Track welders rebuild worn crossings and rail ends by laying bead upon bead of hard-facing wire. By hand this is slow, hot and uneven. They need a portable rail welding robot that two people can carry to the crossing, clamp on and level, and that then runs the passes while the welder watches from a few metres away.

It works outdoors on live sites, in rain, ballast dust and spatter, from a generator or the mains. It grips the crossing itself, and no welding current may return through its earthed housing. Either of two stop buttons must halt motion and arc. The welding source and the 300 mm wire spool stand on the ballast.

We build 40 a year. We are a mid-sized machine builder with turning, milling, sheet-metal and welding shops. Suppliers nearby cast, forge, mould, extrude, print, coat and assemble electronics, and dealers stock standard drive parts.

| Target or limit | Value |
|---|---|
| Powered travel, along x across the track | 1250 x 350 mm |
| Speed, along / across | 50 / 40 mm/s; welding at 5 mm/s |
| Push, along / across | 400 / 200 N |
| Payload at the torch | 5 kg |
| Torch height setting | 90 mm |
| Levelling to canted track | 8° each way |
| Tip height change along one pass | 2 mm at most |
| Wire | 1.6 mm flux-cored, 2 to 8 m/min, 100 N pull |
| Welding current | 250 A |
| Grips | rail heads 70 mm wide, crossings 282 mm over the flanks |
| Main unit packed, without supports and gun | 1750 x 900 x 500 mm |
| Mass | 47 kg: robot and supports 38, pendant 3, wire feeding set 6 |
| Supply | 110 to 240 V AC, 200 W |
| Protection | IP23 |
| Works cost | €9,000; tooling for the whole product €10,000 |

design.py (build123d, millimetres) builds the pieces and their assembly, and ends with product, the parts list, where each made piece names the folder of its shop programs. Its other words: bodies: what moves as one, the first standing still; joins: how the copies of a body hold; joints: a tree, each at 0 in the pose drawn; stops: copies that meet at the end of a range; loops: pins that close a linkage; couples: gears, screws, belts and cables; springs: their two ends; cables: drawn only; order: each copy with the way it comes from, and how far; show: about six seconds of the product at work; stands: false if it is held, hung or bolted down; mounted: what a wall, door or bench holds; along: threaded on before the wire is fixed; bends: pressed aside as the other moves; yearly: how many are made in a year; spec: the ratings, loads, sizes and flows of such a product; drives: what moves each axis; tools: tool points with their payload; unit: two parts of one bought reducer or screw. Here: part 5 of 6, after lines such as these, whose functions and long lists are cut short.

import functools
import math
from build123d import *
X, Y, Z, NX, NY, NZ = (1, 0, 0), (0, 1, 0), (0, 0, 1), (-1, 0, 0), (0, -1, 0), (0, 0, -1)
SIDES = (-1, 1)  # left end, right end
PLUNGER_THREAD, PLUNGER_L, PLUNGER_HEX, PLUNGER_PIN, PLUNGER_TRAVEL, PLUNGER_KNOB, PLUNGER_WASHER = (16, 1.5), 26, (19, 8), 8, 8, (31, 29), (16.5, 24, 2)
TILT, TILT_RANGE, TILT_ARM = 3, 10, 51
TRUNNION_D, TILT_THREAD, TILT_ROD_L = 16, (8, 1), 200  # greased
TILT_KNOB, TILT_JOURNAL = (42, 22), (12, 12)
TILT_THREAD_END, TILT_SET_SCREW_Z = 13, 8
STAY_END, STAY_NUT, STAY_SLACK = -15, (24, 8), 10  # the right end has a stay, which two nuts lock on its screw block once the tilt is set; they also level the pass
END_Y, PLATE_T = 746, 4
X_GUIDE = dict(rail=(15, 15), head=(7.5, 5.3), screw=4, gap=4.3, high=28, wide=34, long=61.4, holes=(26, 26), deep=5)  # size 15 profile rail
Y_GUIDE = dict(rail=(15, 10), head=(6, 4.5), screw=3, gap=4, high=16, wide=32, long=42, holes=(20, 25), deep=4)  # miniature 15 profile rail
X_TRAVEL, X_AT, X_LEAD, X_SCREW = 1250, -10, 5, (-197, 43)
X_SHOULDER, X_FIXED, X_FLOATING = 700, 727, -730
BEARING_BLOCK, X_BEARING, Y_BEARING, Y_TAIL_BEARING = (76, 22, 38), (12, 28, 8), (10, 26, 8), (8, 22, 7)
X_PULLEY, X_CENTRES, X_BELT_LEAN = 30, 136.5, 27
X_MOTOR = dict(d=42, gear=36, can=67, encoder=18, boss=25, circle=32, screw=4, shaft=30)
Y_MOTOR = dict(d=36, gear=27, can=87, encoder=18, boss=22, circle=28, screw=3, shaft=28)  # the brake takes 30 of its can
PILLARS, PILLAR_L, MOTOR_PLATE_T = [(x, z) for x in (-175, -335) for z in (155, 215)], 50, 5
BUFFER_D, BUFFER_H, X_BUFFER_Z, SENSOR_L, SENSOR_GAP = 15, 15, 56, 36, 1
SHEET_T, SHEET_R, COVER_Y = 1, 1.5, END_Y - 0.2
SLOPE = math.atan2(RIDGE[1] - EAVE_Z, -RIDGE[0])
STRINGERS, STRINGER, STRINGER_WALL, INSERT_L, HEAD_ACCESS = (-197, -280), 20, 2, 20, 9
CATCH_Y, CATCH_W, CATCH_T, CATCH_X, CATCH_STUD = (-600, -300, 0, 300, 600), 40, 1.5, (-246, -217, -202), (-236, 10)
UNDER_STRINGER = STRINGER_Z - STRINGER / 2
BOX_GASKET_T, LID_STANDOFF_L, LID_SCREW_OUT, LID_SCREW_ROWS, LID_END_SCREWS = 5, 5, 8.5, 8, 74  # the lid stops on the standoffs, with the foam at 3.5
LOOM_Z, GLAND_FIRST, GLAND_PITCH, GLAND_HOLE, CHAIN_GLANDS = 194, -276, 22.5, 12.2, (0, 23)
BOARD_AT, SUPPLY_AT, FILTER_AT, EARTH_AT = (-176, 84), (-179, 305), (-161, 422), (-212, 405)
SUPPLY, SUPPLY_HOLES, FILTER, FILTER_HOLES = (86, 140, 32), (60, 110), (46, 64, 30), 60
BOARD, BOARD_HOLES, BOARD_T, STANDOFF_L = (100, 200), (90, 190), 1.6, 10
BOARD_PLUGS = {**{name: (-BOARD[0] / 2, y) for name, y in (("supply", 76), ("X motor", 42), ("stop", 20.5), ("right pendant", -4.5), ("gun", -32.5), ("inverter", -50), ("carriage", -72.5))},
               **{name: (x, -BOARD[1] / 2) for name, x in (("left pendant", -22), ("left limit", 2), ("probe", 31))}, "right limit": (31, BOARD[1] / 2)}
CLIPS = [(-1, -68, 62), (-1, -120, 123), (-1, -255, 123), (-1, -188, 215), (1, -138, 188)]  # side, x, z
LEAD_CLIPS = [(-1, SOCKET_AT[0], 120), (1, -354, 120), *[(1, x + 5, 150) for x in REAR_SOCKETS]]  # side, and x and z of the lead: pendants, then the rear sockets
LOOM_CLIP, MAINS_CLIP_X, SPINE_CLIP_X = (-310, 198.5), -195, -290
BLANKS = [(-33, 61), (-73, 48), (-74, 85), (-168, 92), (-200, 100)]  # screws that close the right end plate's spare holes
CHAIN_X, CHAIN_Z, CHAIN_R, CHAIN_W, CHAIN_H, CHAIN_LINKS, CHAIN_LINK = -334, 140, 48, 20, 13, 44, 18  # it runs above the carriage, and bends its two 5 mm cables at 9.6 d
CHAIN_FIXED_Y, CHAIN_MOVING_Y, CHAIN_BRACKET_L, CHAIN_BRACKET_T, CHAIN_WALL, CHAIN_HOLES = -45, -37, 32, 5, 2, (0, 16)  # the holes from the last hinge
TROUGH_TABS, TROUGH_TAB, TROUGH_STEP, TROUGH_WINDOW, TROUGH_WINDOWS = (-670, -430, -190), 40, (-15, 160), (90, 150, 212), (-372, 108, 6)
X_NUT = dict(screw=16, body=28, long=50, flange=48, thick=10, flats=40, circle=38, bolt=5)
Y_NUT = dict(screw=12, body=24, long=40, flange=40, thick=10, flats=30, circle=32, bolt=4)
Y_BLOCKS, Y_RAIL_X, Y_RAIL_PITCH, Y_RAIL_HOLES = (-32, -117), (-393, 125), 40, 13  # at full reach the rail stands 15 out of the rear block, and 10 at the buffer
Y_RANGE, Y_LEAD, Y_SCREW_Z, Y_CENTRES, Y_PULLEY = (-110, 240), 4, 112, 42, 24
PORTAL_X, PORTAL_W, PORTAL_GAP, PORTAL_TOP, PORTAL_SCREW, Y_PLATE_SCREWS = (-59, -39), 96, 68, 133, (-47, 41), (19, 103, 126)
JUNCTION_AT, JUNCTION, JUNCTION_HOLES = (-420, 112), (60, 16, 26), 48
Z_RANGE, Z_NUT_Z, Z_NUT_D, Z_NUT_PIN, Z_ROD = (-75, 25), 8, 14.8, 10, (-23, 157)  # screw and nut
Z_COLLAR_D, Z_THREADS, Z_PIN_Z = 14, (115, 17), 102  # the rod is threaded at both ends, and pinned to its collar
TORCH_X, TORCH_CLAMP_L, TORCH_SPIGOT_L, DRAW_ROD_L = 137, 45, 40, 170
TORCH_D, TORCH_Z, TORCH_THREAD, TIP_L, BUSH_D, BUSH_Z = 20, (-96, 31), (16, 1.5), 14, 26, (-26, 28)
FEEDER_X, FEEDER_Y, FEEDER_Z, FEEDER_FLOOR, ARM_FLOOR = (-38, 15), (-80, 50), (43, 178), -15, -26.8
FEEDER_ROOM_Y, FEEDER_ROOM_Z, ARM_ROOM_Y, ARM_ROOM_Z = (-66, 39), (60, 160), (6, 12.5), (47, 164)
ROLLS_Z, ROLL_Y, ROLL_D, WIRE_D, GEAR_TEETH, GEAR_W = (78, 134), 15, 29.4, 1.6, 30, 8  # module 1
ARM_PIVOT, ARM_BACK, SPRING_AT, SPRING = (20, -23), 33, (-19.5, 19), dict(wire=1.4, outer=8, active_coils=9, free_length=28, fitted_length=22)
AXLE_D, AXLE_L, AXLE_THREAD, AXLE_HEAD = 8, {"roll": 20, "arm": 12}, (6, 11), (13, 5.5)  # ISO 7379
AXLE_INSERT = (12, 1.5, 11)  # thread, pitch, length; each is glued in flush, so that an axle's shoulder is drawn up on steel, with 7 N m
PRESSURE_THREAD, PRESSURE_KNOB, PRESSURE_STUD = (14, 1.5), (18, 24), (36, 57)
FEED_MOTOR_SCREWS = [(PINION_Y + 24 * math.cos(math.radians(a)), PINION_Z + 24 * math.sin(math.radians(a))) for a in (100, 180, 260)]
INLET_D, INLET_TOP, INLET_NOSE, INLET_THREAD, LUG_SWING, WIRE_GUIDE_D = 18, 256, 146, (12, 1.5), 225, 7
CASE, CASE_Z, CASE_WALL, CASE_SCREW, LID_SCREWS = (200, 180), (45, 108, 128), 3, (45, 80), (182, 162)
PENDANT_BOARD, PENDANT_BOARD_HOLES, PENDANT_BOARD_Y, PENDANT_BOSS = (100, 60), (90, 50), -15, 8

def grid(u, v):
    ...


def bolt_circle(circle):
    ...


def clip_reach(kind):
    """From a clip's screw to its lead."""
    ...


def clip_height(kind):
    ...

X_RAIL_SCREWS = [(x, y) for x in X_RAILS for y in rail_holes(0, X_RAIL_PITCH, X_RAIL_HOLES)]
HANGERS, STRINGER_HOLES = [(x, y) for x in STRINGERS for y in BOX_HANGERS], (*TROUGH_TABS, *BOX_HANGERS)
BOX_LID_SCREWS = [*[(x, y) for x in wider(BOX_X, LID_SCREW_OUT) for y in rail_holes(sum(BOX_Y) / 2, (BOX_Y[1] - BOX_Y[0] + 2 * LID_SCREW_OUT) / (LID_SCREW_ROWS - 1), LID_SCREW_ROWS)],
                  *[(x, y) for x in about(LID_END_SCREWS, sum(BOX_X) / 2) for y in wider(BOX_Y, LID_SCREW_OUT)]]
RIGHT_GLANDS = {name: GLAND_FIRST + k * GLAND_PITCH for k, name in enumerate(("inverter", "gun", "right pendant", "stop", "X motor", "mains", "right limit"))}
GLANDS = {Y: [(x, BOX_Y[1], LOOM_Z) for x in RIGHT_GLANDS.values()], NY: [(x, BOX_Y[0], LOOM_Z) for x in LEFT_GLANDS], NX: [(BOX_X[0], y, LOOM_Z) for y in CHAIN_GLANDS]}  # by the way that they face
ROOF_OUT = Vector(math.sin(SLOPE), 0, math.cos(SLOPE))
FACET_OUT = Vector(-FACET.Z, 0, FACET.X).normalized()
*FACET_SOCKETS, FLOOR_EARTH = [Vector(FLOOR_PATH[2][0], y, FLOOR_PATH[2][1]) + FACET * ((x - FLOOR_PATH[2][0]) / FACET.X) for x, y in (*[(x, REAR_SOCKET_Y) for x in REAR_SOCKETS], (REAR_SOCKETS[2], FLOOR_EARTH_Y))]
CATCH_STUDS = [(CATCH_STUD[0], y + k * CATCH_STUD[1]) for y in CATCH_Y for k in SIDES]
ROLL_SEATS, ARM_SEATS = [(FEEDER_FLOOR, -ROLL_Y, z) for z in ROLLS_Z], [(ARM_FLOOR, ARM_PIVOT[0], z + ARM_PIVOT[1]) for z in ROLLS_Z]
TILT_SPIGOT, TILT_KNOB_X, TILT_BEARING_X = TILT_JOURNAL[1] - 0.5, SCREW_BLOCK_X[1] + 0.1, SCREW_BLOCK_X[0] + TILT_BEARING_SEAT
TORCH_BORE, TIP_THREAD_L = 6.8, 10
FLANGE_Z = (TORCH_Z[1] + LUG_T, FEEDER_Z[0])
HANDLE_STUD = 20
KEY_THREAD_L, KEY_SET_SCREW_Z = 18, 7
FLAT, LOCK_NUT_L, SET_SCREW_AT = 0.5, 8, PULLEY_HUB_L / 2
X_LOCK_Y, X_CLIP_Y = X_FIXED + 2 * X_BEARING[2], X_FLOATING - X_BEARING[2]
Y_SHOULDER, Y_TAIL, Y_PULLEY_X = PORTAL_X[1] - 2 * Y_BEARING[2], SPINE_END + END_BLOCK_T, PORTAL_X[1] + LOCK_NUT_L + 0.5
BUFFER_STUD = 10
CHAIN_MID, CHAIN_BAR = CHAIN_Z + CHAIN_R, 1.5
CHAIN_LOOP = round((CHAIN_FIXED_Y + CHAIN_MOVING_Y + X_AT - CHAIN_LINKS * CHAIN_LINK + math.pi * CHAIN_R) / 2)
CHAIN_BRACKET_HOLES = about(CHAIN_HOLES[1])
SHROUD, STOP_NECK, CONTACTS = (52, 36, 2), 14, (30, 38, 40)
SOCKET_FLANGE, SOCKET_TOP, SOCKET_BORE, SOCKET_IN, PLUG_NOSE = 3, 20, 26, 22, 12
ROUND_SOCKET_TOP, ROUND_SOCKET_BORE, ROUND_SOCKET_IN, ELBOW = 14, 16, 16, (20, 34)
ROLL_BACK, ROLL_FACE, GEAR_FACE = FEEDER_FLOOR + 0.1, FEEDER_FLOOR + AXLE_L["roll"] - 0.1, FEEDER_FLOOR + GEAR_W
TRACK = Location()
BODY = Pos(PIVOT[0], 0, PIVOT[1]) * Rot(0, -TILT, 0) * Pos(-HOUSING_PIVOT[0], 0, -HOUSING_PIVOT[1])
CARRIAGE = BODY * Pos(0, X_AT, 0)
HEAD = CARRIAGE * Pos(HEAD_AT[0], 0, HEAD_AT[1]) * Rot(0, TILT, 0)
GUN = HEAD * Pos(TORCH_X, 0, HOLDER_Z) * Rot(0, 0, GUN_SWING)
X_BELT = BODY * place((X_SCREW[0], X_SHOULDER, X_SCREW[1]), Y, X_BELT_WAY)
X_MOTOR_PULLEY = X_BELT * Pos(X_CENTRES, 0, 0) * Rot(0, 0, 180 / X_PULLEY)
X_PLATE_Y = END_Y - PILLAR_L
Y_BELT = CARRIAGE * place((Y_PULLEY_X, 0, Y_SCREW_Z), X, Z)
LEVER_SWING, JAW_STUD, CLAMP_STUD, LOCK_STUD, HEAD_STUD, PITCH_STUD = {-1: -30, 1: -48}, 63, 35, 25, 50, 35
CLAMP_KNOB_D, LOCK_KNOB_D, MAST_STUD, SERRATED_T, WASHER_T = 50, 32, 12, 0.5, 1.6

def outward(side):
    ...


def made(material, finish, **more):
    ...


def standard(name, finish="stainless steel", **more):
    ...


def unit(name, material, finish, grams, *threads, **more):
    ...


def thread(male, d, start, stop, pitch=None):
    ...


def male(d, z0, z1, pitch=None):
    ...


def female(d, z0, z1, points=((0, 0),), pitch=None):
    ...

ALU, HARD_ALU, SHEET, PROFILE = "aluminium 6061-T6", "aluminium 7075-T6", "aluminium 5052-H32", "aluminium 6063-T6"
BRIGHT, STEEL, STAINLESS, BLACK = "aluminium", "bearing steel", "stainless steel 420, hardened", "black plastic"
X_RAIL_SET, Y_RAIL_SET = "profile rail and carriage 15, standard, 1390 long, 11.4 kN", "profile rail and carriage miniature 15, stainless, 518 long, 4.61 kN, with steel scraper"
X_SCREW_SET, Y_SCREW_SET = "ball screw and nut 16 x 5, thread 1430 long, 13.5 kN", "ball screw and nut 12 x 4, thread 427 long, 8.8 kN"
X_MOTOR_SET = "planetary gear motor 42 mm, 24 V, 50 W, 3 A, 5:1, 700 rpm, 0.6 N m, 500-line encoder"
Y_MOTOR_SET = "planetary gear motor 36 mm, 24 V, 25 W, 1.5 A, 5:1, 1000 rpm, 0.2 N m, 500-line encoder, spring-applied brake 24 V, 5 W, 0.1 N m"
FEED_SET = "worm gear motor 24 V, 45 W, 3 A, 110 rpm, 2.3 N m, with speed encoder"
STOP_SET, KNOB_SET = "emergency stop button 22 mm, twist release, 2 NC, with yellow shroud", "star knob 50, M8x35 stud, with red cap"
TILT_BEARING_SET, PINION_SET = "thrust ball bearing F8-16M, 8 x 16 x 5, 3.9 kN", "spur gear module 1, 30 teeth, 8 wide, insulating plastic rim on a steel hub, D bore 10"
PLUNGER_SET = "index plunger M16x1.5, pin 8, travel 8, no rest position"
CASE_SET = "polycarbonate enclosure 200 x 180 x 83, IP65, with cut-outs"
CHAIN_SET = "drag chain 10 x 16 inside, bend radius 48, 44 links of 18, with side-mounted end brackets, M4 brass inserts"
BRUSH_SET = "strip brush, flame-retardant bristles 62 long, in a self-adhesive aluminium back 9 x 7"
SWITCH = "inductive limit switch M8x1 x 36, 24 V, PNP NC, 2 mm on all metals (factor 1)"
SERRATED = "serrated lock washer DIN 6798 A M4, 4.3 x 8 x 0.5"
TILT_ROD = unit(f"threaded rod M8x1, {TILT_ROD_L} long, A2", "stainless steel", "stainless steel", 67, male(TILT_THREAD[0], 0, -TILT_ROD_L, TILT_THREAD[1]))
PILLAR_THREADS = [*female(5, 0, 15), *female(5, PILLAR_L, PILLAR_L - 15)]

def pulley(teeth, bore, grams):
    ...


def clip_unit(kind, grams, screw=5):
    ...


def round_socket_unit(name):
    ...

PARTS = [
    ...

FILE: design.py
    ("Left bar guide", 1, made(PROFILE, BRIGHT)),
    ("Right bar guide", 1, made(PROFILE, BRIGHT)),
    ("Guide liner", 4, made("PTFE", "white plastic")),
    ("Liner screw, thread lock", 6, standard("ISO7380 M5x10")),
    ("Lower liner screw, thread lock", 4, standard("ISO7380 M4x6")),
    ("Guide screw, thread lock", 8, standard("ISO4762 M6x12")),
    ("Fin screw, thread lock", 8, standard("ISO7380 M6x16")),
    ("Lock knob", 2, unit("star knob 32, M8x25 stud", "PA6-GF30", BLACK, 22, male(8, 0, -LOCK_STUD))),
    ("Plunger washer", 2, unit("distance ring 16.5 x 24 x 2 for an M16 index plunger", "stainless steel", "stainless steel", 3.8)),
    ("Stop plunger, thread lock", 2, unit(PLUNGER_SET, "steel", "blackened steel", 35, male(PLUNGER_THREAD[0], 0, -PLUNGER_L, PLUNGER_THREAD[1]))),
    ("Stop pin", 2, unit(PLUNGER_SET, "hardened steel", BLACK, 35)),
    ("Pivot plate", 2, made(ALU, BRIGHT)),
    ("Pivot plate screw", 4, standard("ISO10642 M4x12")),
    ("Tilt pin", 2, made("stainless steel 303", "dark grey steel")),
    ("Pin set screw, thread lock", 2, standard("ISO4026 M4x10")),
    ("Tilt spacer", 2, unit("nylon spacer 12.2 x 24 x 4", "PA6", "white plastic", 1.5)),
    ("Tilt pin washer", 2, unit("large washer DIN 9021 M6", "stainless steel", "stainless steel", 2.8)),
    ("Tilt pin screw, thread lock", 2, standard("ISO4762 M6x12")),
    ("Screw block", 2, made(ALU, BRIGHT)),
    ("Screw block screw, thread lock", 4, standard("ISO4762 M8x16")),
    ("Web screw, thread lock", 2, standard("ISO4762 M8x16")),
    ("Tilt knob", 1, made("stainless steel 303", "stainless steel", threads=[*female(TILT_THREAD[0], -TILT_SPIGOT, TILT_THREAD_END + 1, pitch=TILT_THREAD[1]),
                                                                             thread(False, 5, (TILT_KNOB[0] / 2, 0, TILT_SET_SCREW_Z), (TILT_THREAD[0] / 2, 0, TILT_SET_SCREW_Z))])),
    ("Tilt knob screw", 1, standard("ISO4026 M5x10")),
    ("Tilt rod", 1, TILT_ROD),
    ("Tilt bearing housing ring", 1, unit(TILT_BEARING_SET, STEEL, "steel", 2.5)),  # with the balls and their cage
    ("Tilt bearing shaft ring", 1, unit(TILT_BEARING_SET, STEEL, "steel", 1.5)),
    ("Tilt rod nut", 1, standard("ISO10511 M8x1")),
    ("Trunnion nut", 2, made("phosphor bronze", "bronze", threads=[thread(False, TILT_THREAD[0], (-TRUNNION_D / 2, 0, 0), (TRUNNION_D / 2, 0, 0), TILT_THREAD[1])])),
    ("Stay rod, thread lock", 1, TILT_ROD),
    ("Stay nut", 2, made("brass C360", "brass", threads=female(TILT_THREAD[0], 0, STAY_NUT[1], pitch=TILT_THREAD[1]))),
    ("Beam", 1, made(PROFILE, "black anodised aluminium")),
    ("Grommet", 1, unit("rubber grommet, bore 8, for a 14 hole in a 2.5 wall", "rubber", "black rubber", 1, flexible=True)),
    ("Tilt foot", 2, made(ALU, BRIGHT)),
    ("Foot pad", 2, made("phenolic laminate", BLACK)),
    ("Foot bush", 8, unit("insulating shoulder washer M6, 6.2 x 8 x 4, collar 13 x 1.5", "phenolic laminate", BLACK, 0.3)),
    ("Foot washer", 8, standard("ISO7089 M6")),
    ("Foot screw, thread lock", 8, standard("ISO4762 M6x20")),
    ("X rail", 2, unit(X_RAIL_SET, STEEL, "ground steel", 2015)),
    ("X rail screw", len(X_RAIL_SCREWS), standard("ISO4762 M4x20")),
    ("X ball screw", 1, unit(X_SCREW_SET, STEEL, "bright steel", 2100, male(X_NUT["screw"], X_FLOATING, X_SHOULDER, X_LEAD), male(X_BEARING[0], X_LOCK_Y - 1, X_LOCK_Y + LOCK_NUT_L + 2, 1))),
    ("X screw pulley", 1, pulley(X_PULLEY, X_BEARING[0], 21)),
    ("Screw spacer", 1, made("stainless steel 303", "stainless steel")),
    ("Bearing block", 2, made(ALU, BRIGHT)),
    ("X thrust bearing inner ring", 2, unit("angular contact ball bearing 7001, 12 x 28 x 8", STEEL, "steel", 7)),
    ("X thrust bearing outer ring", 2, unit("angular contact ball bearing 7001, 12 x 28 x 8", STEEL, "steel", 14)),
    ("X bearing shim", 1, unit("shim ring 23 x 28, 0.1 to 0.3 to fit", "steel", "steel", 0.3)),
    ("X bearing nut", 1, unit("bearing lock nut M12x1, self-locking", "steel", "blackened steel", 11, *female(X_BEARING[0], 0, LOCK_NUT_L, pitch=1))),
    ("X tail bearing inner ring", 1, standard("BEARING 6001", "steel")),
    ("X tail bearing outer ring", 1, standard("BEARING 6001", "steel")),
    ("X circlip", 1, unit("shaft circlip DIN 471 12 x 1, groove 11.5 x 1.1", "spring steel", "blackened steel", 0.5, flexible=True)),
    ("Bearing cap", 2, made(ALU, BRIGHT)),
    ("Cap screw", 4, standard("ISO10642 M5x25")),
    ("X motor plate", 1, made(SHEET, BRIGHT)),
    ("Motor pillar", 4, unit("hexagon standoff M5 x 50, female-female, 8 across flats, steel", "steel", "zinc steel", 17, *PILLAR_THREADS)),
    ("Pillar washer", 8, unit("large washer DIN 9021 M5", "stainless steel", "stainless steel", 1.4)),
    ("Pillar screw, thread lock", 8, standard("ISO7380 M5x16")),
    ("X motor", 1, unit(X_MOTOR_SET, "steel and zinc", "steel", 620, *female(4, 0, -8, bolt_circle(X_MOTOR["circle"])))),
    ("X motor shaft", 1, unit(X_MOTOR_SET, "steel C45", "steel", 16)),
    ("X motor screw", 4, standard("ISO4762 M4x12")),
    ("X motor pulley", 1, pulley(X_PULLEY, 8, 24)),
    ("X belt", 1, unit("timing belt HTD 3M, 9 wide, endless, 363 long, 121 teeth", "rubber", "black rubber", 7, flexible=True)),
    ("Pulley screw", 4, standard("ISO4026 M4x5", "blackened steel")),
    ("Stop block", 2, made(ALU, BRIGHT)),
    ("Stop block screw, thread lock", 4, standard("ISO7380 M5x16")),
    ("X buffer", 2, unit("rubber buffer 15 x 15, one M4 stud 10 mm", "rubber", "black rubber", 6, male(4, 0, -BUFFER_STUD))),
    ("X limit switch", 2, unit(SWITCH, "brass", "nickel", 12, male(8, 0, SENSOR_L - 4, 1))),
    ("X switch nut", 2, standard("ISO4035 M8x1")),
    ("Chain trough", 1, made(SHEET, BRIGHT)),
    ("Trough screw", len(TROUGH_TABS), standard("ISO7380 M4x10")),
    ("Trough clip", len(TROUGH_TABS), clip_unit("left loom", 1.8, 4)),
    ("Trough nut", len(TROUGH_TABS), standard("ISO10511 M4")),
    ("Drag chain", 1, unit(CHAIN_SET, "PA6", BLACK, 120, flexible=True)),
    ("Chain bracket", 2, unit(CHAIN_SET, "PA6", BLACK, 5, *[thread(False, 4, (CHAIN_W / 2 + CHAIN_BRACKET_T, y, 0), (CHAIN_W / 2, y, 0)) for y in CHAIN_BRACKET_HOLES])),
    ("Fixed end screw, thread lock", 2, standard("ISO7380 M4x6")),

    ("Left end plate", 1, made(SHEET, BRIGHT)),
    ("Right end plate", 1, made(SHEET, BRIGHT)),
    ("End plate screw, thread lock", 8, standard("ISO7380 M6x20")),
    ("Front post", 2, made(ALU, BRIGHT)),
    ("Rear post", 2, made(ALU, BRIGHT)),
    ("Post screw, thread lock", 8, standard("ISO10642 M5x16")),
    ("Stringer", 2, made(PROFILE, BRIGHT)),
    ("Tube insert", 4, unit("threaded insert for square tube 20 x 20 x 2, M5", "PA6-GF30", BLACK, 8, *female(5, 0, -INSERT_L))),
    ("Stringer screw, thread lock", 4, standard("ISO10642 M5x20")),
    ("Floor", 1, made(SHEET, "black paint")),
    ("Serrated washer", 12, unit(SERRATED, "stainless steel", "stainless steel", 0.15)),
    ("Floor screw", 6, standard("ISO7380 M4x6")),
    ("Floor clinch nut", 6, standard("CLINCH M4")),
    ("Skirt", 1, made(SHEET, "#1c2028 paint")),
    ("Skirt screw, thread lock", 6, standard("ISO7380 M4x6", "blackened steel")),
    ("Brush back", 1, unit(BRUSH_SET, "aluminium", "black anodised aluminium", 190)),
    ("Upper brush", 1, unit(BRUSH_SET, "PA6", BLACK, 120, flexible=True)),
    ("End seal", 2, made("foam", "black rubber")),
    ("Roof", 1, made(SHEET, "white paint")),
    ("Roof clinch nut", 6, standard("CLINCH M4")),
    ("Roof screw, thread lock", 6, standard("ISO7380 M4x8")),
    ("Roof stud", 6, standard("STUD M4x10", "white paint")),
    ("Roof nut", 6, standard("ISO4032 M4")),
    ("Fascia", 1, made(SHEET, "#242a36 paint")),
    ("Service cover", 1, made(SHEET, "#f6e61e paint")),
    ("Cover gasket", 1, unit("self-adhesive sealing tape 8 x 3, soft closed-cell EPDM", "foam", "black rubber", 4)),
    ("Catch stud", len(CATCH_STUDS), standard("STUD M4x10", "#f6e61e paint")),
    ("Cover catch", len(CATCH_Y), made(SHEET, BRIGHT)),
    ("Catch nut, thread lock", len(CATCH_STUDS), standard("ISO4032 M4")),
    ("Cover screw", 6, standard("ISO7380 M4x6")),
    ("Carrying handle", 4, unit("side handle 125 long, flared ends, M10 stud", "PA6-GF30", BLACK, 115, male(10, 0, -HANDLE_STUD))),
    ("Electrics box", 1, made(SHEET, BRIGHT)),
    ("Box clinch nut", len(HANGERS), standard("CLINCH M4")),
    ("Box spacer", len(HANGERS), unit("aluminium round spacer M4 x 15, plain, outside 8", "aluminium", BRIGHT, 1.5)),
    ("Hanger screw, thread lock", len(HANGERS), standard("ISO7380 M4x25")),
    ("Box gland", sum(map(len, GLANDS.values())), standard("GLAND M12", BLACK)),
    ("Box gland nut", sum(map(len, GLANDS.values())), unit("thin panel nut M12x1.5, hexagon 15, 2.8 thick, brass", "brass", "nickel", 2, *female(12, 0, 2.8, pitch=1.5))),
    ("Lid standoff", len(BOX_LID_SCREWS), standard(f"STANDOFF M3x{LID_STANDOFF_L}")),
    ("Box gasket", 1, made("foam", "black rubber")),
    ("Box lid", 1, made(SHEET, BRIGHT)),
    ("Box lid screw", len(BOX_LID_SCREWS), standard("ISO7380 M3x6")),
    ("Power supply", 1, unit("conduction-cooled power supply 110-240 V AC to 27 V 350 W, 13 A, no fan, 140 x 86 x 32, with terminal covers", "aluminium", BRIGHT, 560, *female(4, 0, 4.5, grid(*SUPPLY_HOLES)))),
    ("Supply screw, thread lock", 4, standard("ISO7380 M4x5")),
    ("Mains filter", 1, unit("mains filter 250 V 10 A with fuse T6.3A in the live core", "steel", "zinc steel", 110)),
    ("Filter stud", 2, standard("STUD M4x10")),
    ("Filter nut", 2, standard("ISO10511 M4")),
    ("Earth stud", 2, standard("STUD M4x12")),
    ("Earth washer", 2, unit(SERRATED, "stainless steel", "stainless steel", 0.15)),
    ("Earth tag", 2, unit("ring terminal M4, 1.5 mm2, for the earth wire", "copper", "tin", 1)),
    ("Earth nut", 2, standard("ISO10511 M4")),
    ("Board standoff", 4, standard(f"STANDOFF M3x{STANDOFF_L}")),
    ("Drive board", 1, made("FR4", "green")),
    ("Board screw", 4, standard("ISO4762 M3x8")),
    ("Stop shroud", 2, unit(STOP_SET, "PA6", "yellow plastic", 14)),
    ("Stop button", 2, unit(STOP_SET, "PA6", "red plastic", 28, male(22, 0, -STOP_NECK, 1.5))),
    ("Stop contacts", 2, unit(STOP_SET, "PA6", "grey plastic", 32, *female(22, 0, STOP_NECK, pitch=1.5))),
    ("Pendant socket", 2, unit("flanged circular socket, 8 pins, 60 V 5 A, IP67", "aluminium", "grey zinc steel", 70, *female(SOCKET_BORE, SOCKET_TOP, SOCKET_TOP - PLUG_NOSE - 1, pitch=1))),
    ("Socket screw", 8, standard("ISO7380 M4x12")),
    ("Socket nut", 8, standard("ISO4032 M4")),
    ("Pendant socket cap", 1, unit("sealing cap M26x1 with two links for the stop channels, IP67", "PA6", BLACK, 16, male(SOCKET_BORE, 0, -PLUG_NOSE, 1))),
    ("Pendant plug", 1, unit("elbow plug M26x1, 8 pins, 60 V 5 A, IP67", "PA6", BLACK, 45, male(SOCKET_BORE, 0, -PLUG_NOSE, 1))),
    ("Probe socket", 1, round_socket_unit("panel socket M20 for the rail temperature probe, 3 pins, IP67")),
    ("Probe socket cap", 1, unit("sealing cap M16x1", "PA6", BLACK, 8, male(ROUND_SOCKET_BORE, 0, -PLUG_NOSE, 1))),
    ("Inverter socket", 1, round_socket_unit("panel socket M20, 4 pins, 60 V 5 A, IP67")),
    ("Gun socket", 1, round_socket_unit("panel socket M20, 6 pins, 60 V 7 A, IP67")),
    ("Mains socket", 1, round_socket_unit("mains inlet M20, 2 pins and earth, 250 V 10 A, IP67")),
    ("Gun plug", 1, unit("elbow plug M16x1, 6 pins, 60 V 7 A, IP67", "PA6", BLACK, 28, male(ROUND_SOCKET_BORE, 0, -PLUG_NOSE, 1))),
    ("Socket lock nut", 4, unit("hex lock nut M20x1.5, 24 across flats, 3 high", "brass", "nickel", 5, *female(20, 0, 3, pitch=1.5))),
    ("Cable clip", len(CLIPS), clip_unit("sensor", 1.5)),
    ("Clip screw", len(CLIPS), standard("ISO7380 M5x12")),
    ("Clip nut", len(CLIPS), standard("ISO4032 M5")),
    ("Lead stud", len(LEAD_CLIPS), standard("STUD M5x12")),
    ("Lead clip", len(LEAD_CLIPS), clip_unit("lead", 1.2)),
    ("Lead nut, thread lock", len(LEAD_CLIPS), standard("ISO4032 M5")),
    ("Loom clip", 1, clip_unit("loom", 2.6)),
    ("Mains clip", 1, clip_unit("lead", 1.2)),
    ("Loom screw", 2, standard("ISO7380 M5x16")),
    ("Loom nut, thread lock", 2, standard("ISO4032 M5")),
    ("Blanking screw", len(BLANKS), standard("ISO7380 M5x12")),
    ("Blanking nut", len(BLANKS), standard("ISO4032 M5")),
    ("Carriage plate", 1, made(ALU, BRIGHT)),
    ("X rail block", 4, unit(X_RAIL_SET, STEEL, "ground steel", 180, *female(4, X_GUIDE["high"], X_GUIDE["high"] - X_GUIDE["deep"], grid(*X_GUIDE["holes"])))),
    ("X block screw", 16, standard("ISO4762 M4x10")),
    ("X nut housing", 1, made(ALU, BRIGHT)),
    ("X housing screw", 4, standard("ISO4762 M4x16")),
    ("X ball nut", 1, unit(X_SCREW_SET, STEEL, "grey steel", 220, *female(X_NUT["screw"], X_NUT["thick"], X_NUT["thick"] - X_NUT["long"], pitch=X_LEAD))),
    ("X nut screw", 4, standard("ISO4762 M5x20")),
    ("Y rail block", 2, unit(Y_RAIL_SET, STAINLESS, "ground steel", 59, *female(3, Y_GUIDE["high"], Y_GUIDE["high"] - Y_GUIDE["deep"], grid(*Y_GUIDE["holes"])))),
    ("Y rail wiper", 1, unit(Y_RAIL_SET, STAINLESS, "stainless steel", 2)),
    ("Y block screw", 8, standard("ISO4762 M3x10")),
    ("Portal", 1, made(ALU, BRIGHT)),
    ("Spine", 1, made(ALU, BRIGHT)),
    ("Scraper", 2, made(ALU, BRIGHT)),
    ("Deck screw", 9, standard("ISO4762 M4x12")),
    ("End block", 1, made(ALU, BRIGHT)),
    ("End block screw", 2, standard("ISO4762 M4x16")),
    ("Y buffer", 1, unit("rubber buffer 15 x 15, one M4 stud 10 mm", "rubber", "black rubber", 6, male(4, 0, -BUFFER_STUD))),
    ("Y tail buffer", 1, unit("rubber buffer 15 x 20, one M4 stud 10 mm", "rubber", "black rubber", 7, male(4, 0, -BUFFER_STUD))),
    ("Y limit switch", 2, unit(SWITCH, "brass", "nickel", 12, male(8, 0, SENSOR_L - 4, 1))),
    ("Y switch nut", 2, standard("ISO4035 M8x1")),
    ("Junction box", 1, unit("distribution box for one motor with encoder and brake and two sensors, 60 V 4 A, plugged", "PA6", "grey plastic", 35)),
    ("Junction screw", 2, standard("ISO7380 M4x25")),
    ("Spine clip", 1, clip_unit("sensor", 1.5)),
    ("Spine clip screw, thread lock", 1, standard("ISO7380 M5x10")),
    ("Chain post", 1, made(SHEET, BRIGHT)),
    ("Chain post screw, thread lock", 2, standard("ISO7380 M4x10")),
    ("Moving end screw, thread lock", 2, standard("ISO7380 M4x8")),
    ("Y ball screw", 1, unit(Y_SCREW_SET, STEEL, "bright steel", 370, male(Y_NUT["screw"], Y_TAIL, Y_SHOULDER, Y_LEAD), male(Y_BEARING[0], PORTAL_X[1] - 1, Y_PULLEY_X, 1))),
    ("Y thrust bearing inner ring", 2, unit("angular contact ball bearing 7000, 10 x 26 x 8", STEEL, "steel", 6)),
    ("Y thrust bearing outer ring", 2, unit("angular contact ball bearing 7000, 10 x 26 x 8", STEEL, "steel", 13)),
    ("Y bearing shim", 1, unit("shim ring 21 x 26, 0.1 to 0.3 to fit", "steel", "steel", 0.3)),
    ("Y bearing nut", 1, unit("bearing lock nut M10x1, self-locking", "steel", "blackened steel", 9, *female(Y_BEARING[0], 0, LOCK_NUT_L, pitch=1))),
    ("Y tail bearing inner ring", 1, standard("BEARING 608", "steel")),
    ("Y tail bearing outer ring", 1, standard("BEARING 608", "steel")),
    ("Y circlip", 1, unit("shaft circlip DIN 471 8 x 0.8, groove 7.6 x 0.9", "spring steel", "blackened steel", 0.2, flexible=True)),
    ("Y motor plate", 1, made(SHEET, BRIGHT)),
    ("Y plate screw", 4, standard("ISO4762 M4x12")),
    ("Y motor", 1, unit(Y_MOTOR_SET, "steel and zinc", "steel", 470, *female(3, 0, -8, bolt_circle(Y_MOTOR["circle"])))),
    ("Y motor shaft", 1, unit(Y_MOTOR_SET, "steel C45", "steel", 15)),
    ("Y motor screw", 4, standard("ISO4762 M3x10")),
    ("Y pulley", 2, pulley(Y_PULLEY, 8, 15)),
    ("Y belt", 1, unit("timing belt HTD 3M, 9 wide, endless, 156 long, 52 teeth", "rubber", "black rubber", 3, flexible=True)),
    ("Arm", 1, made(ALU, BRIGHT)),
    ("Y rail", 1, unit(Y_RAIL_SET, STAINLESS, "ground steel", 549)),
    ("Y rail screw", Y_RAIL_HOLES, standard("ISO4762 M3x12")),
    ("Y nut housing", 1, made(ALU, BRIGHT)),
    ("Y housing screw", 4, standard("ISO4762 M4x30")),
    ("Y ball nut", 1, unit(Y_SCREW_SET, STEEL, "grey steel", 137, *female(Y_NUT["screw"], Y_NUT["thick"], Y_NUT["thick"] - Y_NUT["long"], pitch=Y_LEAD))),
    ("Y nut screw", 4, standard("ISO4762 M4x16")),
    ("Head bracket", 1, made(ALU, BRIGHT)),
    ("Head clamp", 1, made(ALU, BRIGHT)),
    ("Head screw", 1, standard("ISO4762 M8x50")),
    ("Post guide", 1, made(ALU, BRIGHT)),
    ("Pitch plate", 2, made(ALU, BRIGHT)),
    ("Pitch pin", 4, unit("hardened dowel pin 5 m6 x 26, steel, ISO 8734", "hardened steel, 60 HRC", "ground steel", 4)),
    ("Pitch bearing", 1, unit("needle thrust bearing AXK 0821 with two washers, 8 x 21 x 4, 7.8 kN", STEEL, "steel", 6)),  # drawn as one ring
    ("Pitch knob", 1, unit("aluminium star knob 50, M8x35 stud", "aluminium", BRIGHT, 79, male(8, 0, -PITCH_STUD))),
    ("Pitch washer", 2, standard("ISO7089 M8")),
    ("Pitch spring", 2, unit("disc spring DIN 2093 A, 16 x 8.2 x 0.9, free height 1.25, 1010 N, stainless", "stainless spring steel 301", "stainless steel", 1.05)),
    ("Pitch screw, thread lock", 1, standard("ISO4762 M8x35")),
    ("Guide cover", 1, made(ALU, BRIGHT)),
    ("Guide cover screw", 4, standard("ISO10642 M4x12")),
    ("Height nut", 1, made("phosphor bronze", "bronze", threads=[thread(False, 8, (-Z_NUT_D / 2, 0, 0), (Z_NUT_D / 2, 0, 0))])),
    ("Post", 1, made(HARD_ALU, BRIGHT)),
    ("Height rod", 1, made("stainless steel 304", "stainless steel", threads=[male(8, Z_ROD[0], Z_ROD[0] + Z_THREADS[0]), male(8, Z_ROD[1] - Z_THREADS[1], Z_ROD[1])])),
    ("Thrust collar", 1, made("brass C360", "brass")),
    ("Collar pin", 1, unit("slotted spring pin ISO 8752 3 x 12, heavy duty, 6.32 kN", "spring steel", "blackened steel", 0.4)),
    ("Key bush", 1, made("brass C360", "blackened steel")),
    ("Height key", 1, unit("T-handle 80 long, M8 tapped hub with M4 set screw hole", "zinc die casting", BLACK, 70, *female(8, 0, KEY_THREAD_L), thread(False, 4, (7, 0, KEY_SET_SCREW_Z), (4, 0, KEY_SET_SCREW_Z)))),
    ("Height key screw", 1, standard("ISO4026 M4x4", "blackened steel")),
    ("Holder sleeve", 1, made(ALU, BRIGHT)),
    ("Holder screw", 1, standard("ISO4762 M8x16")),
    ("Torch clamp", 1, made(ALU, BRIGHT)),
    ("Draw rod", 1, standard(f"ROD M8x{DRAW_ROD_L}")),
    ("Holder knob", 1, made(ALU, BRIGHT)),
    ("Torch screw", 1, standard("ISO4762 M6x20")),
    ("Insulating bush", 1, made("phenolic laminate", "#6e6a3c plastic")),
    ("Torch tube", 1, made("brass C360", "brass", threads=[male(TORCH_THREAD[0], TORCH_Z[1] + 3, FEEDER_ROOM_Z[0] - 1, TORCH_THREAD[1])])),
    ("Contact tip", 1, unit("contact tip M8 for 1.6 mm wire, 250 A", "copper", "copper", 12, male(8, 0, TIP_THREAD_L))),
    ("Wire liner", 1, unit("coiled steel liner 6.5 x 2.4, 135 long", "spring steel", "steel", 22)),
    ("Entry nipple", 1, unit("wire entry nipple M8 for 1.6 mm wire", "brass", "brass", 6, male(8, 0, -TIP_THREAD_L))),
    ("Welding lug", 1, unit("cable lug 50 mm2, hole 16.5, 250 A", "copper", "copper", 60)),
    ("Lug boot", 1, unit("heat-shrink sleeve 24/8, adhesive-lined, 125 C", "rubber", "black rubber", 1.5)),
    ("Feeder flange", 1, made("brass C360", "brass", threads=female(TORCH_THREAD[0], *FLANGE_Z, pitch=TORCH_THREAD[1]))),
    ("Flange screw, thread lock", 2, standard("ISO4762 M5x20")),
    ("Flange set screw", 1, standard("ISO4026 M4x5")),
    ("Feeder body", 1, made("phenolic laminate", BLACK, threads=[*female(INLET_THREAD[0], FEEDER_Z[1], FEEDER_ROOM_Z[1], pitch=INLET_THREAD[1]),
                                                                *[thread(False, PRESSURE_THREAD[0], (SPRING_AT[0], FEEDER_Y[1], z + SPRING_AT[1]), (SPRING_AT[0], FEEDER_ROOM_Y[1], z + SPRING_AT[1]), PRESSURE_THREAD[1]) for z in ROLLS_Z],
                                                                *[thread(False, AXLE_INSERT[0], p, Vector(p) - Vector(X) * AXLE_INSERT[2], AXLE_INSERT[1]) for p in (*ROLL_SEATS, *ARM_SEATS)]])),
    ("Axle insert", 4, made("stainless steel 303", "stainless steel", threads=[male(AXLE_INSERT[0], 0, -AXLE_INSERT[2], AXLE_INSERT[1]), *female(AXLE_THREAD[0], 0, -AXLE_INSERT[2])])),
    ("Inlet tube", 1, made("brass C360", "brass", threads=[male(INLET_THREAD[0], FEEDER_Z[1] - 3, FEEDER_ROOM_Z[1] + 1, INLET_THREAD[1])])),
    ("Conduit set screw", 1, standard("ISO4026 M4x5")),
    ("Wire guide", 1, made("brass C360", "brass")),
    ("Feed motor", 1, unit(FEED_SET, "steel and zinc", "black paint", 1050, *[thread(False, 5, (FEEDER_X[0], y, z), (FEEDER_X[0] - 9, y, z)) for y, z in FEED_MOTOR_SCREWS])),
    ("Feed encoder", 1, unit(FEED_SET, "aluminium", BRIGHT, 45)),
    ("Feed motor screw", 3, standard("ISO4762 M5x20")),
    ("Feed shaft", 1, unit(FEED_SET, "steel C45", "steel", 40, *female(4, GEAR_FACE - 0.2, GEAR_FACE - 12))),
    ("Feed pinion", 1, unit(PINION_SET, "PA6-GF30", BLACK, 5)),
    ("Pinion hub", 1, unit(PINION_SET, "steel C45", "steel", 8)),
    ("Pinion washer", 1, unit("large washer DIN 9021 M4", "stainless steel", "stainless steel", 0.8)),
    ("Pinion screw", 1, standard("ISO4762 M4x10")),
    ("Feed roll", 4, unit("wire feed roll 30 mm, knurled groove for 1.6 mm, with gear module 1, 30 teeth, bushed, hardened", "tool steel", "steel", 95)),
    ("Roll axle, thread lock", 4, unit("shoulder screw 8 x 20, M6, ISO 7379, 12.9", "alloy steel 12.9", "steel", 15, male(AXLE_THREAD[0], 0, -AXLE_THREAD[1]))),
    ("Pressure arm", 2, made(ALU, BRIGHT)),
    ("Arm axle, thread lock", 2, unit("shoulder screw 8 x 12, M6, ISO 7379, 12.9", "alloy steel 12.9", "steel", 12, male(AXLE_THREAD[0], 0, -AXLE_THREAD[1]))),
    ("Pressure spring", 2, made("spring steel", "steel")),
    ("Pressure knob", 2, made("acetal (POM)", "grey plastic", threads=[male(PRESSURE_THREAD[0], PRESSURE_STUD[1] - 3, PRESSURE_STUD[0], PRESSURE_THREAD[1])])),
    ("Feeder window", 1, made("PC", "clear")),
    ("Window screw", 4, standard("ISO7380 M4x10")),
    ("Gun handle", 1, made("aluminium 6061-T4", "#242a36 paint")),
    ("Handle plug", 2, unit("ribbed plug for round tube 22 x 3", "LDPE", BLACK, 2)),
    ("Mast socket", 1, made(ALU, "black paint")),
    ("Grip screw", 2, standard("ISO7380 M6x50")),
    ("Cable mast", 1, made("alloy steel 42CrMo4", "black paint")),
    ("Mast knob", 1, unit("star knob 25, M4x12 stud, DIN 6336", "PA6-GF30", BLACK, 8, male(4, 0, -MAST_STUD))),
    ("Guard loop", 2, made("aluminium 6061-T4", "white paint")),
    ("Guard plate", 2, made(SHEET, "white paint")),
    ("Loop screw", 8, standard("ISO7380 M5x25")),
    ("Loop nut", 8, standard("ISO4032 M5")),
    ("Pendant case", 1, unit(CASE_SET, "PC", "light grey plastic", 330, *female(4, CASE_Z[1], CASE_Z[1] - 12, grid(*LID_SCREWS)),
                             *female(3, CASE_Z[0] + CASE_WALL + PENDANT_BOSS, CASE_Z[0] + CASE_WALL, [(a, b + PENDANT_BOARD_Y) for a, b in grid(*PENDANT_BOARD_HOLES)]))),
    ("Case screw", 4, standard("ISO7380 M5x12")),
    ("Case nut", 4, standard("ISO4032 M5")),
    ("Pendant board", 1, made("FR4", "green")),
    ("Pendant board screw", 4, standard("ISO4762 M3x8")),
    ("Cable gland", 1, standard("GLAND M16", BLACK)),
    ("Gland nut", 1, unit("hex lock nut M16x1.5, 19 across flats, 2.8 high", "brass", "nickel", 3, *female(16, 0, 2.8, pitch=1.5))),
    ("Pendant lid", 1, unit(CASE_SET, "PC", "light grey plastic", 165)),
    ("Lid screw", 4, standard("ISO4762 M4x16")),
    ("Display", 1, unit("liquid-crystal display 20 x 4, 5 V 0.3 W, I2C, with adhesive bezel", "glass", "#8fa08a plastic", 110)),
    ("Keypad", 1, unit("membrane keypad, 6 keys, self-adhesive, flat tail with a 7-way JST XH plug", "PET", "white plastic", 18)),
    ("Welding plug", 1, unit("welding cable plug 35-50, 13 mm pin, 315 A", "brass and rubber", "black rubber", 135)),
    ("Conduit coupling", 1, unit("quick coupling plug for 9 mm wire conduit", "brass", "brass", 70)),
]
COUNT = {name: count for name, count, _ in PARTS}


def copies(*names):
    """Every copy of these pieces; a name with its number stands for that copy alone."""
    return [copy for name in names for copy in ([f"{name}-{k + 1}" for k in range(COUNT[name])] if name in COUNT else [name])]


def half(side, *names):
    """The first or the second half of the copies: the left or the right ones."""
    return [copy for name in names for copy in (copies(name)[:COUNT[name] // 2] if side < 0 else copies(name)[COUNT[name] // 2:])]


def at_end(side, name, places):
    """The copies on the left or the right end plate."""
    return [copy for copy, (s, *_) in zip(copies(name), places) if s == side]


def spot(frame, point):
    return [round(v, 3) for v in (frame * Location(Vector(point))).position]


def way(frame, direction):
    return [round(v, 6) for v in ((frame * Location(Vector(direction).normalized())).position - frame.position)]


def put(names, frame=None, direction=None, travel=40):
    step = {"put": copies(*([names] if isinstance(names, str) else names))}
    return {**step, "from": way(frame, direction), "travel": travel} if frame else step


def group(name, *steps):
    return {"group": name, "steps": list(steps)}


def joint(name, kind, on, frame, at, axis, moves=None, **more):
    return {"name": name, "type": kind, "on": on, "moves": moves or name, "at": spot(frame, at), "axis": way(frame, axis), **more}


# ================================================================ order of assembly
def vice_steps(side):
    k, n = (side + 3) // 2, (side + 7) // 2
    return [
        put(f"Clamp bar-{k}", TRACK, Z),
        group(f"outer vice {k}", put(f"Outer jaw-{k}"), put(f"Pawl pin-{k}", TRACK, NY), put(f"Gripper pad-{k}", TRACK, NX, 15)),
        {"put": [f"@outer vice {k}"], "path": [[0, 0, -4.5], [260, 0, 0]]},
        group(f"inner vice {k}", put(f"Inner clamp-{k}"), put(f"Pawl pin-{n}", TRACK, NY), put(f"Gripper pad-{n}", TRACK, X, 15)),
        {"put": [f"@inner vice {k}"], "path": [[0, 0, -4.5], [-540, 0, 0]]},
        put(f"Stop collar-{k}", TRACK, outward(side)),
    ]


def shoe_steps(side):
    k, hand, out = (side + 3) // 2, "Left" if side < 0 else "Right", outward(side)
    return [
        group(f"shoe {k}", put(f"{hand} shoe-1"), put(f"Screw block-{k}", TRACK, Z), put(half(side, "Screw block screw, thread lock"), TRACK, NZ, 20), put(half(side, "Web screw, thread lock"), TRACK, out, 20),
              put(f"Pivot plate-{k}", TRACK, out, 20), put(half(side, "Pivot plate screw"), TRACK, out, 15),
              group(f"guide {k}", put(f"{hand} bar guide-1"), put(half(side, "Guide liner"), TRACK, X, 380),
                    put(half(side, "Liner screw, thread lock"), TRACK, out, 15), put(half(side, "Lower liner screw, thread lock"), TRACK, NZ, 10)),
              put(f"@guide {k}", TRACK, out, 80), put(half(side, "Guide screw, thread lock", "Fin screw, thread lock"), TRACK, outward(-side), 20)),
        *[put("Tilt spacer-1", TRACK, out, 20)] * (side < 0),
        {"put": [f"@shoe {k}"], "path": [[45, 0, 0], [0, 150 * side, 0]]},
        put(f"Tilt pin-{k}", TRACK, out, 60), put(f"Pin set screw, thread lock-{k}", TRACK, X, 15),
        *[put("Tilt spacer-2", TRACK, outward(-side), 10)] * (side < 0),
        put(f"Tilt pin washer-{k}", TRACK, outward(-side), 10),
        put(f"Tilt pin screw, thread lock-{k}", TRACK, outward(-side), 15),
    ]


def end_plate_steps(side):
    k, hand, out, inward = (side + 3) // 2, "Left" if side < 0 else "Right", outward(side), outward(-side)
    steps = [
        put(f"{hand} end plate-1"), put([f"Front post-{k}", f"Rear post-{k}"], BODY, inward), put(half(side, "Post screw, thread lock"), BODY, out, 20),
        put(f"Stop block-{k}", BODY, inward), put(half(side, "Stop block screw, thread lock"), BODY, out, 20), put(f"X buffer-{k}", BODY, inward, 15),
        put(f"X limit switch-{k}", BODY, Z), put(f"X switch nut-{k}", BODY, Z, 25),
        put(f"Pendant socket-{k}", BODY, out), put(half(side, "Socket screw"), BODY, out, 20), put(half(side, "Socket nut"), BODY, inward, 10),
        put(at_end(side, "Clip screw", CLIPS), BODY, out, 15), put(at_end(side, "Cable clip", CLIPS), BODY, inward, 15), put(at_end(side, "Clip nut", CLIPS), BODY, inward, 15),
        put(at_end(side, "Lead stud", LEAD_CLIPS), BODY, out, 15), put(at_end(side, "Lead clip", LEAD_CLIPS), BODY, inward, 15), put(at_end(side, "Lead nut, thread lock", LEAD_CLIPS), BODY, inward, 15)]
    if side < 0:
        steps += [put("Probe socket-1", BODY, out), put("Socket lock nut-1", BODY, inward, 20)]
    else:
        steps += [put("Stop shroud-1", BODY, out), put("Stop button-1", BODY, out, 60), put("Stop contacts-1", BODY, inward, 20), put("Blanking screw", BODY, out, 15), put("Blanking nut", BODY, inward, 15),
                  put("Motor pillar", BODY, inward, 20), put(half(-1, "Pillar washer"), BODY, out, 10), put(half(-1, "Pillar screw, thread lock"), BODY, out, 20),
                  group("X drive", put("X motor plate-1"), put(["Loom clip", "Mains clip"], BODY, NY, 10), put("Loom screw", BODY, NY, 20), put("Loom nut, thread lock", BODY, Y, 15),
                        put(["X motor-1", "X motor shaft-1"], BODY, NY), put("X motor screw", BODY, Y, 15),
                        put("X motor pulley-1", BODY, Y, 30), put("Pulley screw-2", X_MOTOR_PULLEY, Y, 12)),
                  put("@X drive", BODY, inward, 60), put(half(1, "Pillar washer"), BODY, inward, 10), put(half(1, "Pillar screw, thread lock"), BODY, inward, 20)]
    return [group(f"end {k}", *steps), put(f"@end {k}", BODY, out, 250), put(half(side, "End plate screw, thread lock"), BODY, out, 25),
            put(f"Bearing cap-{k}", BODY, out, 20), put(half(side, "Cap screw"), BODY, out, 30)]


CARRIAGE_STEPS = [
    put("Carriage plate-1"), put("X rail block", BODY, NZ), put("X block screw", BODY, Z, 20),
    group("X screw", put("X nut housing-1"), put(["X ball screw-1", "X ball nut-1"], BODY, Y, 800), put("X nut screw", BODY, Y, 25)),
    put("@X screw", BODY, NZ, 60), put("X housing screw", BODY, Z, 25),
    put(["Y rail block", "Y rail wiper"], BODY, Z), put("Y block screw", BODY, NZ, 20),
    put(["Portal-1", "Scraper"], BODY, Z, 80), put("Spine-1", BODY, Z, 80), put("Deck screw", BODY, NZ, 20), put("Y buffer-1", BODY, NX, 15),
    group("arm", put("Arm-1"), put("Y rail-1", BODY, NZ), put("Y rail screw", BODY, NZ, 20)), put("@arm", BODY, NX, 720),
    group("Y screw", put("Y nut housing-1"), put(["Y ball screw-1", "Y ball nut-1"], BODY, NX, 350), put("Y nut screw", BODY, NX, 20)),
    put("@Y screw", BODY, NX, 500), put("Y housing screw", BODY, Z, 50),
    put("Y bearing shim-1", BODY, X, 50), put(["Y thrust bearing inner ring-1", "Y thrust bearing outer ring-1"], BODY, X, 50), put(["Y thrust bearing inner ring-2", "Y thrust bearing outer ring-2"], BODY, X, 50),
    put("Y bearing nut-1", BODY, X, 35), put("Y motor plate-1", BODY, X, 35), put("Y plate screw", BODY, X, 15),
    put(["Y motor-1", "Y motor shaft-1"], BODY, NX), put("Y motor screw", BODY, X, 15),
    group("Y belt", put("Y belt-1"), put("Y pulley-1", BODY, Z, 10), put("Y pulley-2", BODY, NZ, 10)), put("@Y belt", BODY, X, 25),
    put("Pulley screw-3", Y_BELT, Y, 12), put("Pulley screw-4", Y_BELT, Y, 12),
    group("Y tail", put("End block-1"), put("Y tail buffer-1", BODY, X, 15)), put("@Y tail", BODY, NX), put("End block screw", BODY, NY, 20),
    put(["Y tail bearing inner ring-1", "Y tail bearing outer ring-1"], BODY, NX, 20), put("Y circlip-1", BODY, NX, 15),
    put("Y limit switch", BODY, NY, 20), put("Y switch nut", BODY, NY, 30), put("Junction box-1", BODY, NY, 20), put("Junction screw", BODY, NY, 30),
    put(["Chain post", "Spine clip"], BODY, NY), put(["Chain post screw, thread lock", "Spine clip screw, thread lock"], BODY, NY, 15),
]
GLAND_WAYS = [out for out, points in GLANDS.items() for _ in points]
CROWN_STEPS = [
    put("Electrics box-1"), put(["Board standoff", "Lid standoff", "Filter stud", "Earth stud-1", "Box clinch nut"], BODY, NZ, 15),
    *[put([copy for copy, faces in zip(copies(name), GLAND_WAYS) if faces == out], BODY, Vector(out) * s, 12) for out in GLANDS for name, s in (("Box gland", 1), ("Box gland nut", -1))],
    put("Drive board-1", BODY, Z), put("Board screw", BODY, Z, 40), put(["Power supply-1", "Mains filter-1"], BODY, Z), put("Supply screw, thread lock", BODY, NZ, 10), put("Filter nut", BODY, Z),
    *[put(f"Earth {name}-1", BODY, Z) for name in ("washer", "tag", "nut")],
    group("box lid", put("Box lid-1"), put("Box gasket-1", BODY, NZ, 10)), put("@box lid", BODY, Z, 15), put("Box lid screw", BODY, Z, 10), put("Box spacer", BODY, Z, 10),
    *[step for k in (1, 2) for step in (group(f"stringer {k}", put(f"Stringer-{k}"), put(f"Tube insert-{k}", BODY, NY, 25), put(f"Tube insert-{k + 2}", BODY, Y, 25)), put(f"@stringer {k}", BODY, Z))],
    put("Hanger screw, thread lock", BODY, Z, 50), put("Trough screw", BODY, Z, 35), put("Chain trough-1", BODY, NZ, 20), put("Trough clip", BODY, NZ, 15), put("Trough nut", BODY, NZ, 15),
    put(["Drag chain-1", "Chain bracket"], BODY, Z, 120), put("Fixed end screw, thread lock", BODY, X, 10),
]
ROBOT_STEPS = [
    put("Beam-1"), put("Foot bush", BODY, Z, 45), put("Foot washer", BODY, Z, 45), put("Foot pad", BODY, NZ, 10),
    group("right foot", put("Tilt foot-2"), put("Trunnion nut-2", TRACK, Y), put("Stay rod, thread lock-1", TRACK, X, 70), put("Stay nut-1", TRACK, X, 55)), put("@right foot", BODY, NZ),
    group("left foot", put("Tilt foot-1"), put("Trunnion nut-1", TRACK, Y), put("Tilt rod-1", TRACK, X, 70), put("Tilt rod nut-1", TRACK, X, 50),
          put(["Tilt bearing shaft ring-1", "Tilt bearing housing ring-1"], TRACK, X, 40)),
    put("@left foot", BODY, NZ), put("Foot screw, thread lock", BODY, Z, 60),
    put("Grommet-1", BODY, Z, 10), put("X rail", BODY, Z), put("X rail screw", BODY, Z, 30),
    group("floor", put("Floor-1"), put("Floor clinch nut", BODY, X, 10), put(["Inverter socket-1", "Gun socket-1", "Mains socket-1"], BODY, FACET_OUT), put(copies("Socket lock nut")[1:], BODY, -FACET_OUT, 20),
          put("Earth stud-2", BODY, FACET_OUT, 15), *[put(f"Earth {name}-2", BODY, -FACET_OUT, 15) for name in ("washer", "tag", "nut")]),
    put("@floor", BODY, NZ), put(half(-1, "Serrated washer"), BODY, NZ, 10), put("Floor screw", BODY, NZ, 10), put("Skirt-1", BODY, X), put("Skirt screw, thread lock", BODY, X, 10),
    group("carriage", *CARRIAGE_STEPS), put("@carriage", BODY, Y, 1550),
    put("X screw pulley-1", BODY, Y, 60), put("Pulley screw-1", X_BELT, Y, 12), put("X belt-1", BODY, Y, 60), put("Screw spacer-1", BODY, Y), put("Bearing block-2", BODY, Y),
    put(["X thrust bearing inner ring-1", "X thrust bearing outer ring-1"], BODY, Y), put(["X thrust bearing inner ring-2", "X thrust bearing outer ring-2"], BODY, Y), put("X bearing shim-1", BODY, Y, 20), put("X bearing nut-1", BODY, Y, 20),
    put("Bearing block-1", BODY, NY), put(["X tail bearing inner ring-1", "X tail bearing outer ring-1"], BODY, NY), put("X circlip-1", BODY, NY, 15),
    *end_plate_steps(-1), *end_plate_steps(1),
    group("crown", *CROWN_STEPS), put("@crown", BODY, Z, 130), *[put(half(s, "Stringer screw, thread lock"), BODY, outward(s), 25) for s in SIDES],
    put("Moving end screw, thread lock", BODY, NX, 15), put("End seal", BODY, Z, 70),
    group("roof", put("Roof-1"), put("Roof clinch nut", BODY, X, 10), put("Roof stud", BODY, ROOF_OUT, 15), put("Fascia-1", BODY, -ROOF_OUT, 20), put("Roof nut", BODY, -ROOF_OUT, 12), put(["Brush back-1", "Upper brush-1"], BODY, NX, 15)),
    put("@roof", BODY, X, 420), put("Roof screw, thread lock", BODY, NX, 30),
    group("cover", put("Service cover-1"), put("Catch stud", BODY, Z, 15), put("Cover catch", BODY, NZ, 15), put("Catch nut, thread lock", BODY, NZ, 12), put("Cover gasket-1", BODY, -ROOF_OUT, 10)),
    {"put": ["@cover"], "path": [spot(Rot(0, -TILT, 0), p) for p in ((-14, 0, 14 * math.tan(SLOPE)), (0, 0, 200))]},
    put(half(1, "Serrated washer"), BODY, NX, 10), put("Cover screw", BODY, NX, 12),
    put(half(-1, "Carrying handle"), BODY, X, 25), put(half(1, "Carrying handle"), BODY, NX, 25),
    put(["Pendant socket cap-1", "Probe socket cap-1"], BODY, NY, 20),
    *shoe_steps(-1), *shoe_steps(1),
    put("Tilt knob-1", TRACK, X, 50), put("Tilt knob screw-1", TRACK, NZ, 20), put("Stay nut-2", TRACK, X, 25),
]
HEAD_STEPS = [
    put("Post-1"), put(["Height nut-1"], HEAD, X), put("Thrust collar-1", HEAD, X), put("Height rod-1", HEAD, Z, 170), put("Collar pin-1", HEAD, X, 25), put("Key bush-1", HEAD, Z, 50), put("Height key-1", HEAD, Z, 25), put("Height key screw-1", HEAD, Y, 10),
    put("Post guide-1", HEAD, NX), put("Guide cover-1", HEAD, X, 15), put("Guide cover screw", HEAD, X, 15),
    put("Holder sleeve-1", HEAD, NZ, 20), put("Holder screw-1", HEAD, NZ, 55),
    group("torch clamp", put("Torch clamp-1"), put("Draw rod-1", HEAD, NX, 25), put("Torch screw-1", HEAD, Y, 35)), put("@torch clamp", HEAD, X, 200), put("Holder knob-1", HEAD, NX),
]
GUN_STEPS = [
    put("Feeder body-1"), put("Axle insert", GUN, X, 60), put(["Feed motor-1", "Feed encoder-1", "Feed shaft-1"], GUN, NX), put("Feed motor screw", GUN, X, 65), put("Wire guide-1", GUN, X, 45),
    put(["Feed pinion-1", "Pinion hub-1"], GUN, X), put("Pinion washer-1", GUN, X, 30), put("Pinion screw-1", GUN, X, 35),
    put("Pressure arm", GUN, X, 45), put("Arm axle, thread lock", GUN, X, 55),
    *[step for k in (1, 2) for step in (group(f"rolls {k}", put(f"Feed roll-{k}"), put(f"Feed roll-{k + 2}", GUN, Y, 10)), put(f"@rolls {k}", GUN, X))], put("Roll axle, thread lock", GUN, X, 45),
    put("Pressure spring", GUN, Y, 25), put("Pressure knob", GUN, Y, 25), put("Inlet tube-1", GUN, Z), put("Feeder flange-1", GUN, NZ, 15), put("Flange screw, thread lock", GUN, NZ, 25),
    group("torch", put("Torch tube-1"), put("Insulating bush-1", GUN, NZ, 140), put("Welding lug-1", GUN, Z, 35), put("Lug boot-1", GUN * Rot(0, 0, LUG_SWING), X, 30), put("Entry nipple-1", GUN, Z, 15),
          put("Wire liner-1", GUN, NZ, 160), put("Contact tip-1", GUN, NZ, 15)),
    put("@torch", GUN, NZ, 40), put("Flange set screw-1", GUN, X, 10), put("Feeder window-1", GUN, X, 20), put("Window screw", GUN, X, 15),
    put("Gun handle-1", GUN, NY), put("Handle plug-1", GUN, NZ, 15), put("Handle plug-2", GUN, Y, 15), put("Mast socket-1", GUN, NY), put("Grip screw", GUN, NY, 55), put("Cable mast-1", GUN, Z, 80), put("Mast knob-1", GUN, NY, 15),
]
PENDANT_STEPS = [
    put("Pendant case-1"), put("Pendant board-1", TRACK, Z, 60), put("Pendant board screw", TRACK, Z, 60), put("Cable gland-1", TRACK, Y, 15), put("Gland nut-1", TRACK, NY, 10),
    put("Stop shroud-2", TRACK, Y), put("Stop button-2", TRACK, Y, 60), put("Stop contacts-2", TRACK, NY, 15),
    *[step for s in SIDES for step in (put(half(s, "Guard plate"), TRACK, (s, 0, 0), 20), put(half(s, "Case screw"), TRACK, (s, 0, 0), 15), put(half(s, "Case nut"), TRACK, (-s, 0, 0), 10))],
    group("lid", put("Pendant lid-1"), put(["Display-1", "Keypad-1"], TRACK, Z, 20)), put("@lid", TRACK, Z, 50), put("Lid screw", TRACK, Z, 35),
    put("Guard loop-1", TRACK, NZ, 20), put("Guard loop-2", TRACK, Z, 20),
    *[step for s in SIDES for step in (put(half(s, "Loop screw"), TRACK, (s, 0, 0), 30),
                                       *[{"put": half(s, "Loop nut")[k:k + 2], "path": [[-10 * s, 0, 0], [0, 0, 30 * (k - 1)]]} for k in (0, 2)])],
]

ORDER = [
    *vice_steps(-1), *vice_steps(1), put(["Jaw lever", "Collar screw"], TRACK, Z, 70), put(["Clamp knob", "Clamp knob cap"], TRACK, Z, 50),
    group("robot", *ROBOT_STEPS), put("@robot", TRACK, NX, 450),
    *[step for s in SIDES for step in (put(half(s, "Lock knob"), TRACK, outward(s), 25), put(half(s, "Plunger washer"), TRACK, outward(-s), 10),
                                       put(half(s, "Stop plunger, thread lock", "Stop pin"), TRACK, outward(-s)))],
    put("Head bracket-1", BODY, X, 70), put("Head clamp-1", BODY, Z), put("Head screw-1", BODY, Z, 65),
    group("head", *HEAD_STEPS), put("@head", HEAD, X, 100),
    *[step for k, s in enumerate(SIDES, 1) for step in (group(f"pitch plate {k}", put(f"Pitch plate-{k}"), put(half(s, "Pitch pin"), HEAD, outward(s), 30)), put(f"@pitch plate {k}", HEAD, outward(s), 30))],
    put("Pitch bearing-1", HEAD, NY, 10), put("Pitch knob-1", HEAD, NY),
    *[put(name, HEAD, Y) for name in ("Pitch washer-1", "Pitch spring-1", "Pitch spring-2", "Pitch washer-2", "Pitch screw, thread lock-1")],
    group("gun", *GUN_STEPS), put("@gun", GUN, Z, 320),
    group("pendant", *PENDANT_STEPS), put("@pendant", TRACK, NX, 300), put("Pendant plug-1", BODY, Y, 20), put("Gun plug-1", BODY, FACET_OUT, 20),
    put(["Welding plug-1", "Conduit coupling-1"], TRACK, Z), put("Conduit set screw-1", GUN, Y, 10),
]


# ================================================================ cables
def via(body, frame, point, direction):
    return [[body, spot(frame, point), way(frame, direction)]]


def run(body, frame, radius, *points):
    """A harness along corners, which are rounded by radius."""
    points = [Vector(p) for p in points]
    ways = [(b - a).normalized() for a, b in zip(points, points[1:])]
    stations = [(points[0], ways[0])]
    for corner, a, b in zip(points[1:], ways, ways[1:]):
        reach = radius * math.tan(math.radians(a.get_angle(b)) / 2)
        stations += [(corner - a * reach, a), (corner + b * reach, b)]
    return [station for p, w in (*stations, (points[-1], ways[-1])) for station in via(body, frame, p, w)]


def cable(d, finish, *parts):
    return {"d": d, "finish": finish, "through": [station for part in parts for station in part]}


def inside(d, *points, finish="grey rubber"):
    return cable(d, finish, run("housing", BODY, 3.4 * d, *points))


def on_board(plug):
    return BOARD_AT[0] + BOARD_PLUGS[plug][0], BOARD_AT[1] + BOARD_PLUGS[plug][1], LOOM_Z


def from_board(plug):
    """From a plug on the drive board's rear edge into its lane in the box."""
    return on_board(plug), (LANES[plug], *on_board(plug)[1:])


def to_right_gland(plug):
    lane, gland = LANES[plug], RIGHT_GLANDS[plug]
    return *from_board(plug), (lane, FAN_Y - 10 - gland + lane, LOOM_Z), (gland, FAN_Y, LOOM_Z), (gland, PAST_GLANDS[1], LOOM_Z)


def in_loom(name):
    """y and z of a lead in the clip on the X motor's plate."""
    angle = 2 * math.pi * LOOM.index(name) / len(LOOM)
    return X_PLATE_Y - MOTOR_PLATE_T - clip_height("loom") + 5 * math.cos(angle), LOOM_CLIP[1] + 5 * math.sin(angle)


def to_right_plate(name, x):
    """Through that clip, and over to the end plate."""
    y, z = in_loom(name)
    return (RIGHT_GLANDS[name], y, z), (x, y, z), (x, LEAD_Y, z)


def to_rear_socket(name, k):
    """Down the right end plate through a clip of its own."""
    (_, x, z), back = LEAD_CLIPS[2 + k], FACET_SOCKETS[k] - FACET_OUT * ROUND_SOCKET_IN
    return *to_right_plate(name, x), (x, LEAD_Y, z - 20), back - FACET_OUT * 16, back


def along_stringer(plug, dx, dz):
    """From a plug on the drive board's left edge through its gland, and through the clips under the trough's tabs."""
    x, z = STRINGERS[1] + clip_reach("left loom") + dx, UNDER_STRINGER - SHEET_T - clip_height("left loom") + dz
    return on_board(plug), (on_board(plug)[0], PAST_GLANDS[0], LOOM_Z), (x, TROUGH_TABS[-1] + 25, z), (x, TROUGH_TABS[0] - 20, z)


def through_clip(k, way):
    side, x, z = CLIPS[k]
    return x + 22 * way, side * (END_Y - clip_height("sensor")), z - clip_reach("sensor")


def chain_cable(k):
    """One of the two, from the drive board through the drag chain to the junction box."""
    (plug_x, plug_y, _), gland, x, top = on_board("carriage"), CHAIN_GLANDS[k], CHAIN_X + 3.5 * SIDES[k], CHAIN_MID + CHAIN_R
    y, turn_y, down = plug_y + 5 * SIDES[k], 6 + 7 * k, JUNCTION_AT[0] + 20 - 12 * k
    return cable(5, "grey rubber",
                 run("housing", BODY, 17, (plug_x, y, LOOM_Z), (plug_x - 24, y, LOOM_Z), (plug_x - 46, gland, LOOM_Z), (min(x, CHAIN_X), gland, LOOM_Z), (x, gland, CHAIN_Z), (x, CHAIN_LOOP, CHAIN_Z)),
                 via("housing", BODY, (x, CHAIN_LOOP - CHAIN_R, CHAIN_MID), Z), via("housing", BODY, (x, CHAIN_LOOP, top), Y),
                 run("carriage", CARRIAGE, 17, (x, CHAIN_MOVING_Y, top), (x, turn_y, top), (down + 16, turn_y, top - 16), (down, JUNCTION_Y, 175), (down, JUNCTION_Y, JUNCTION_TOP)))
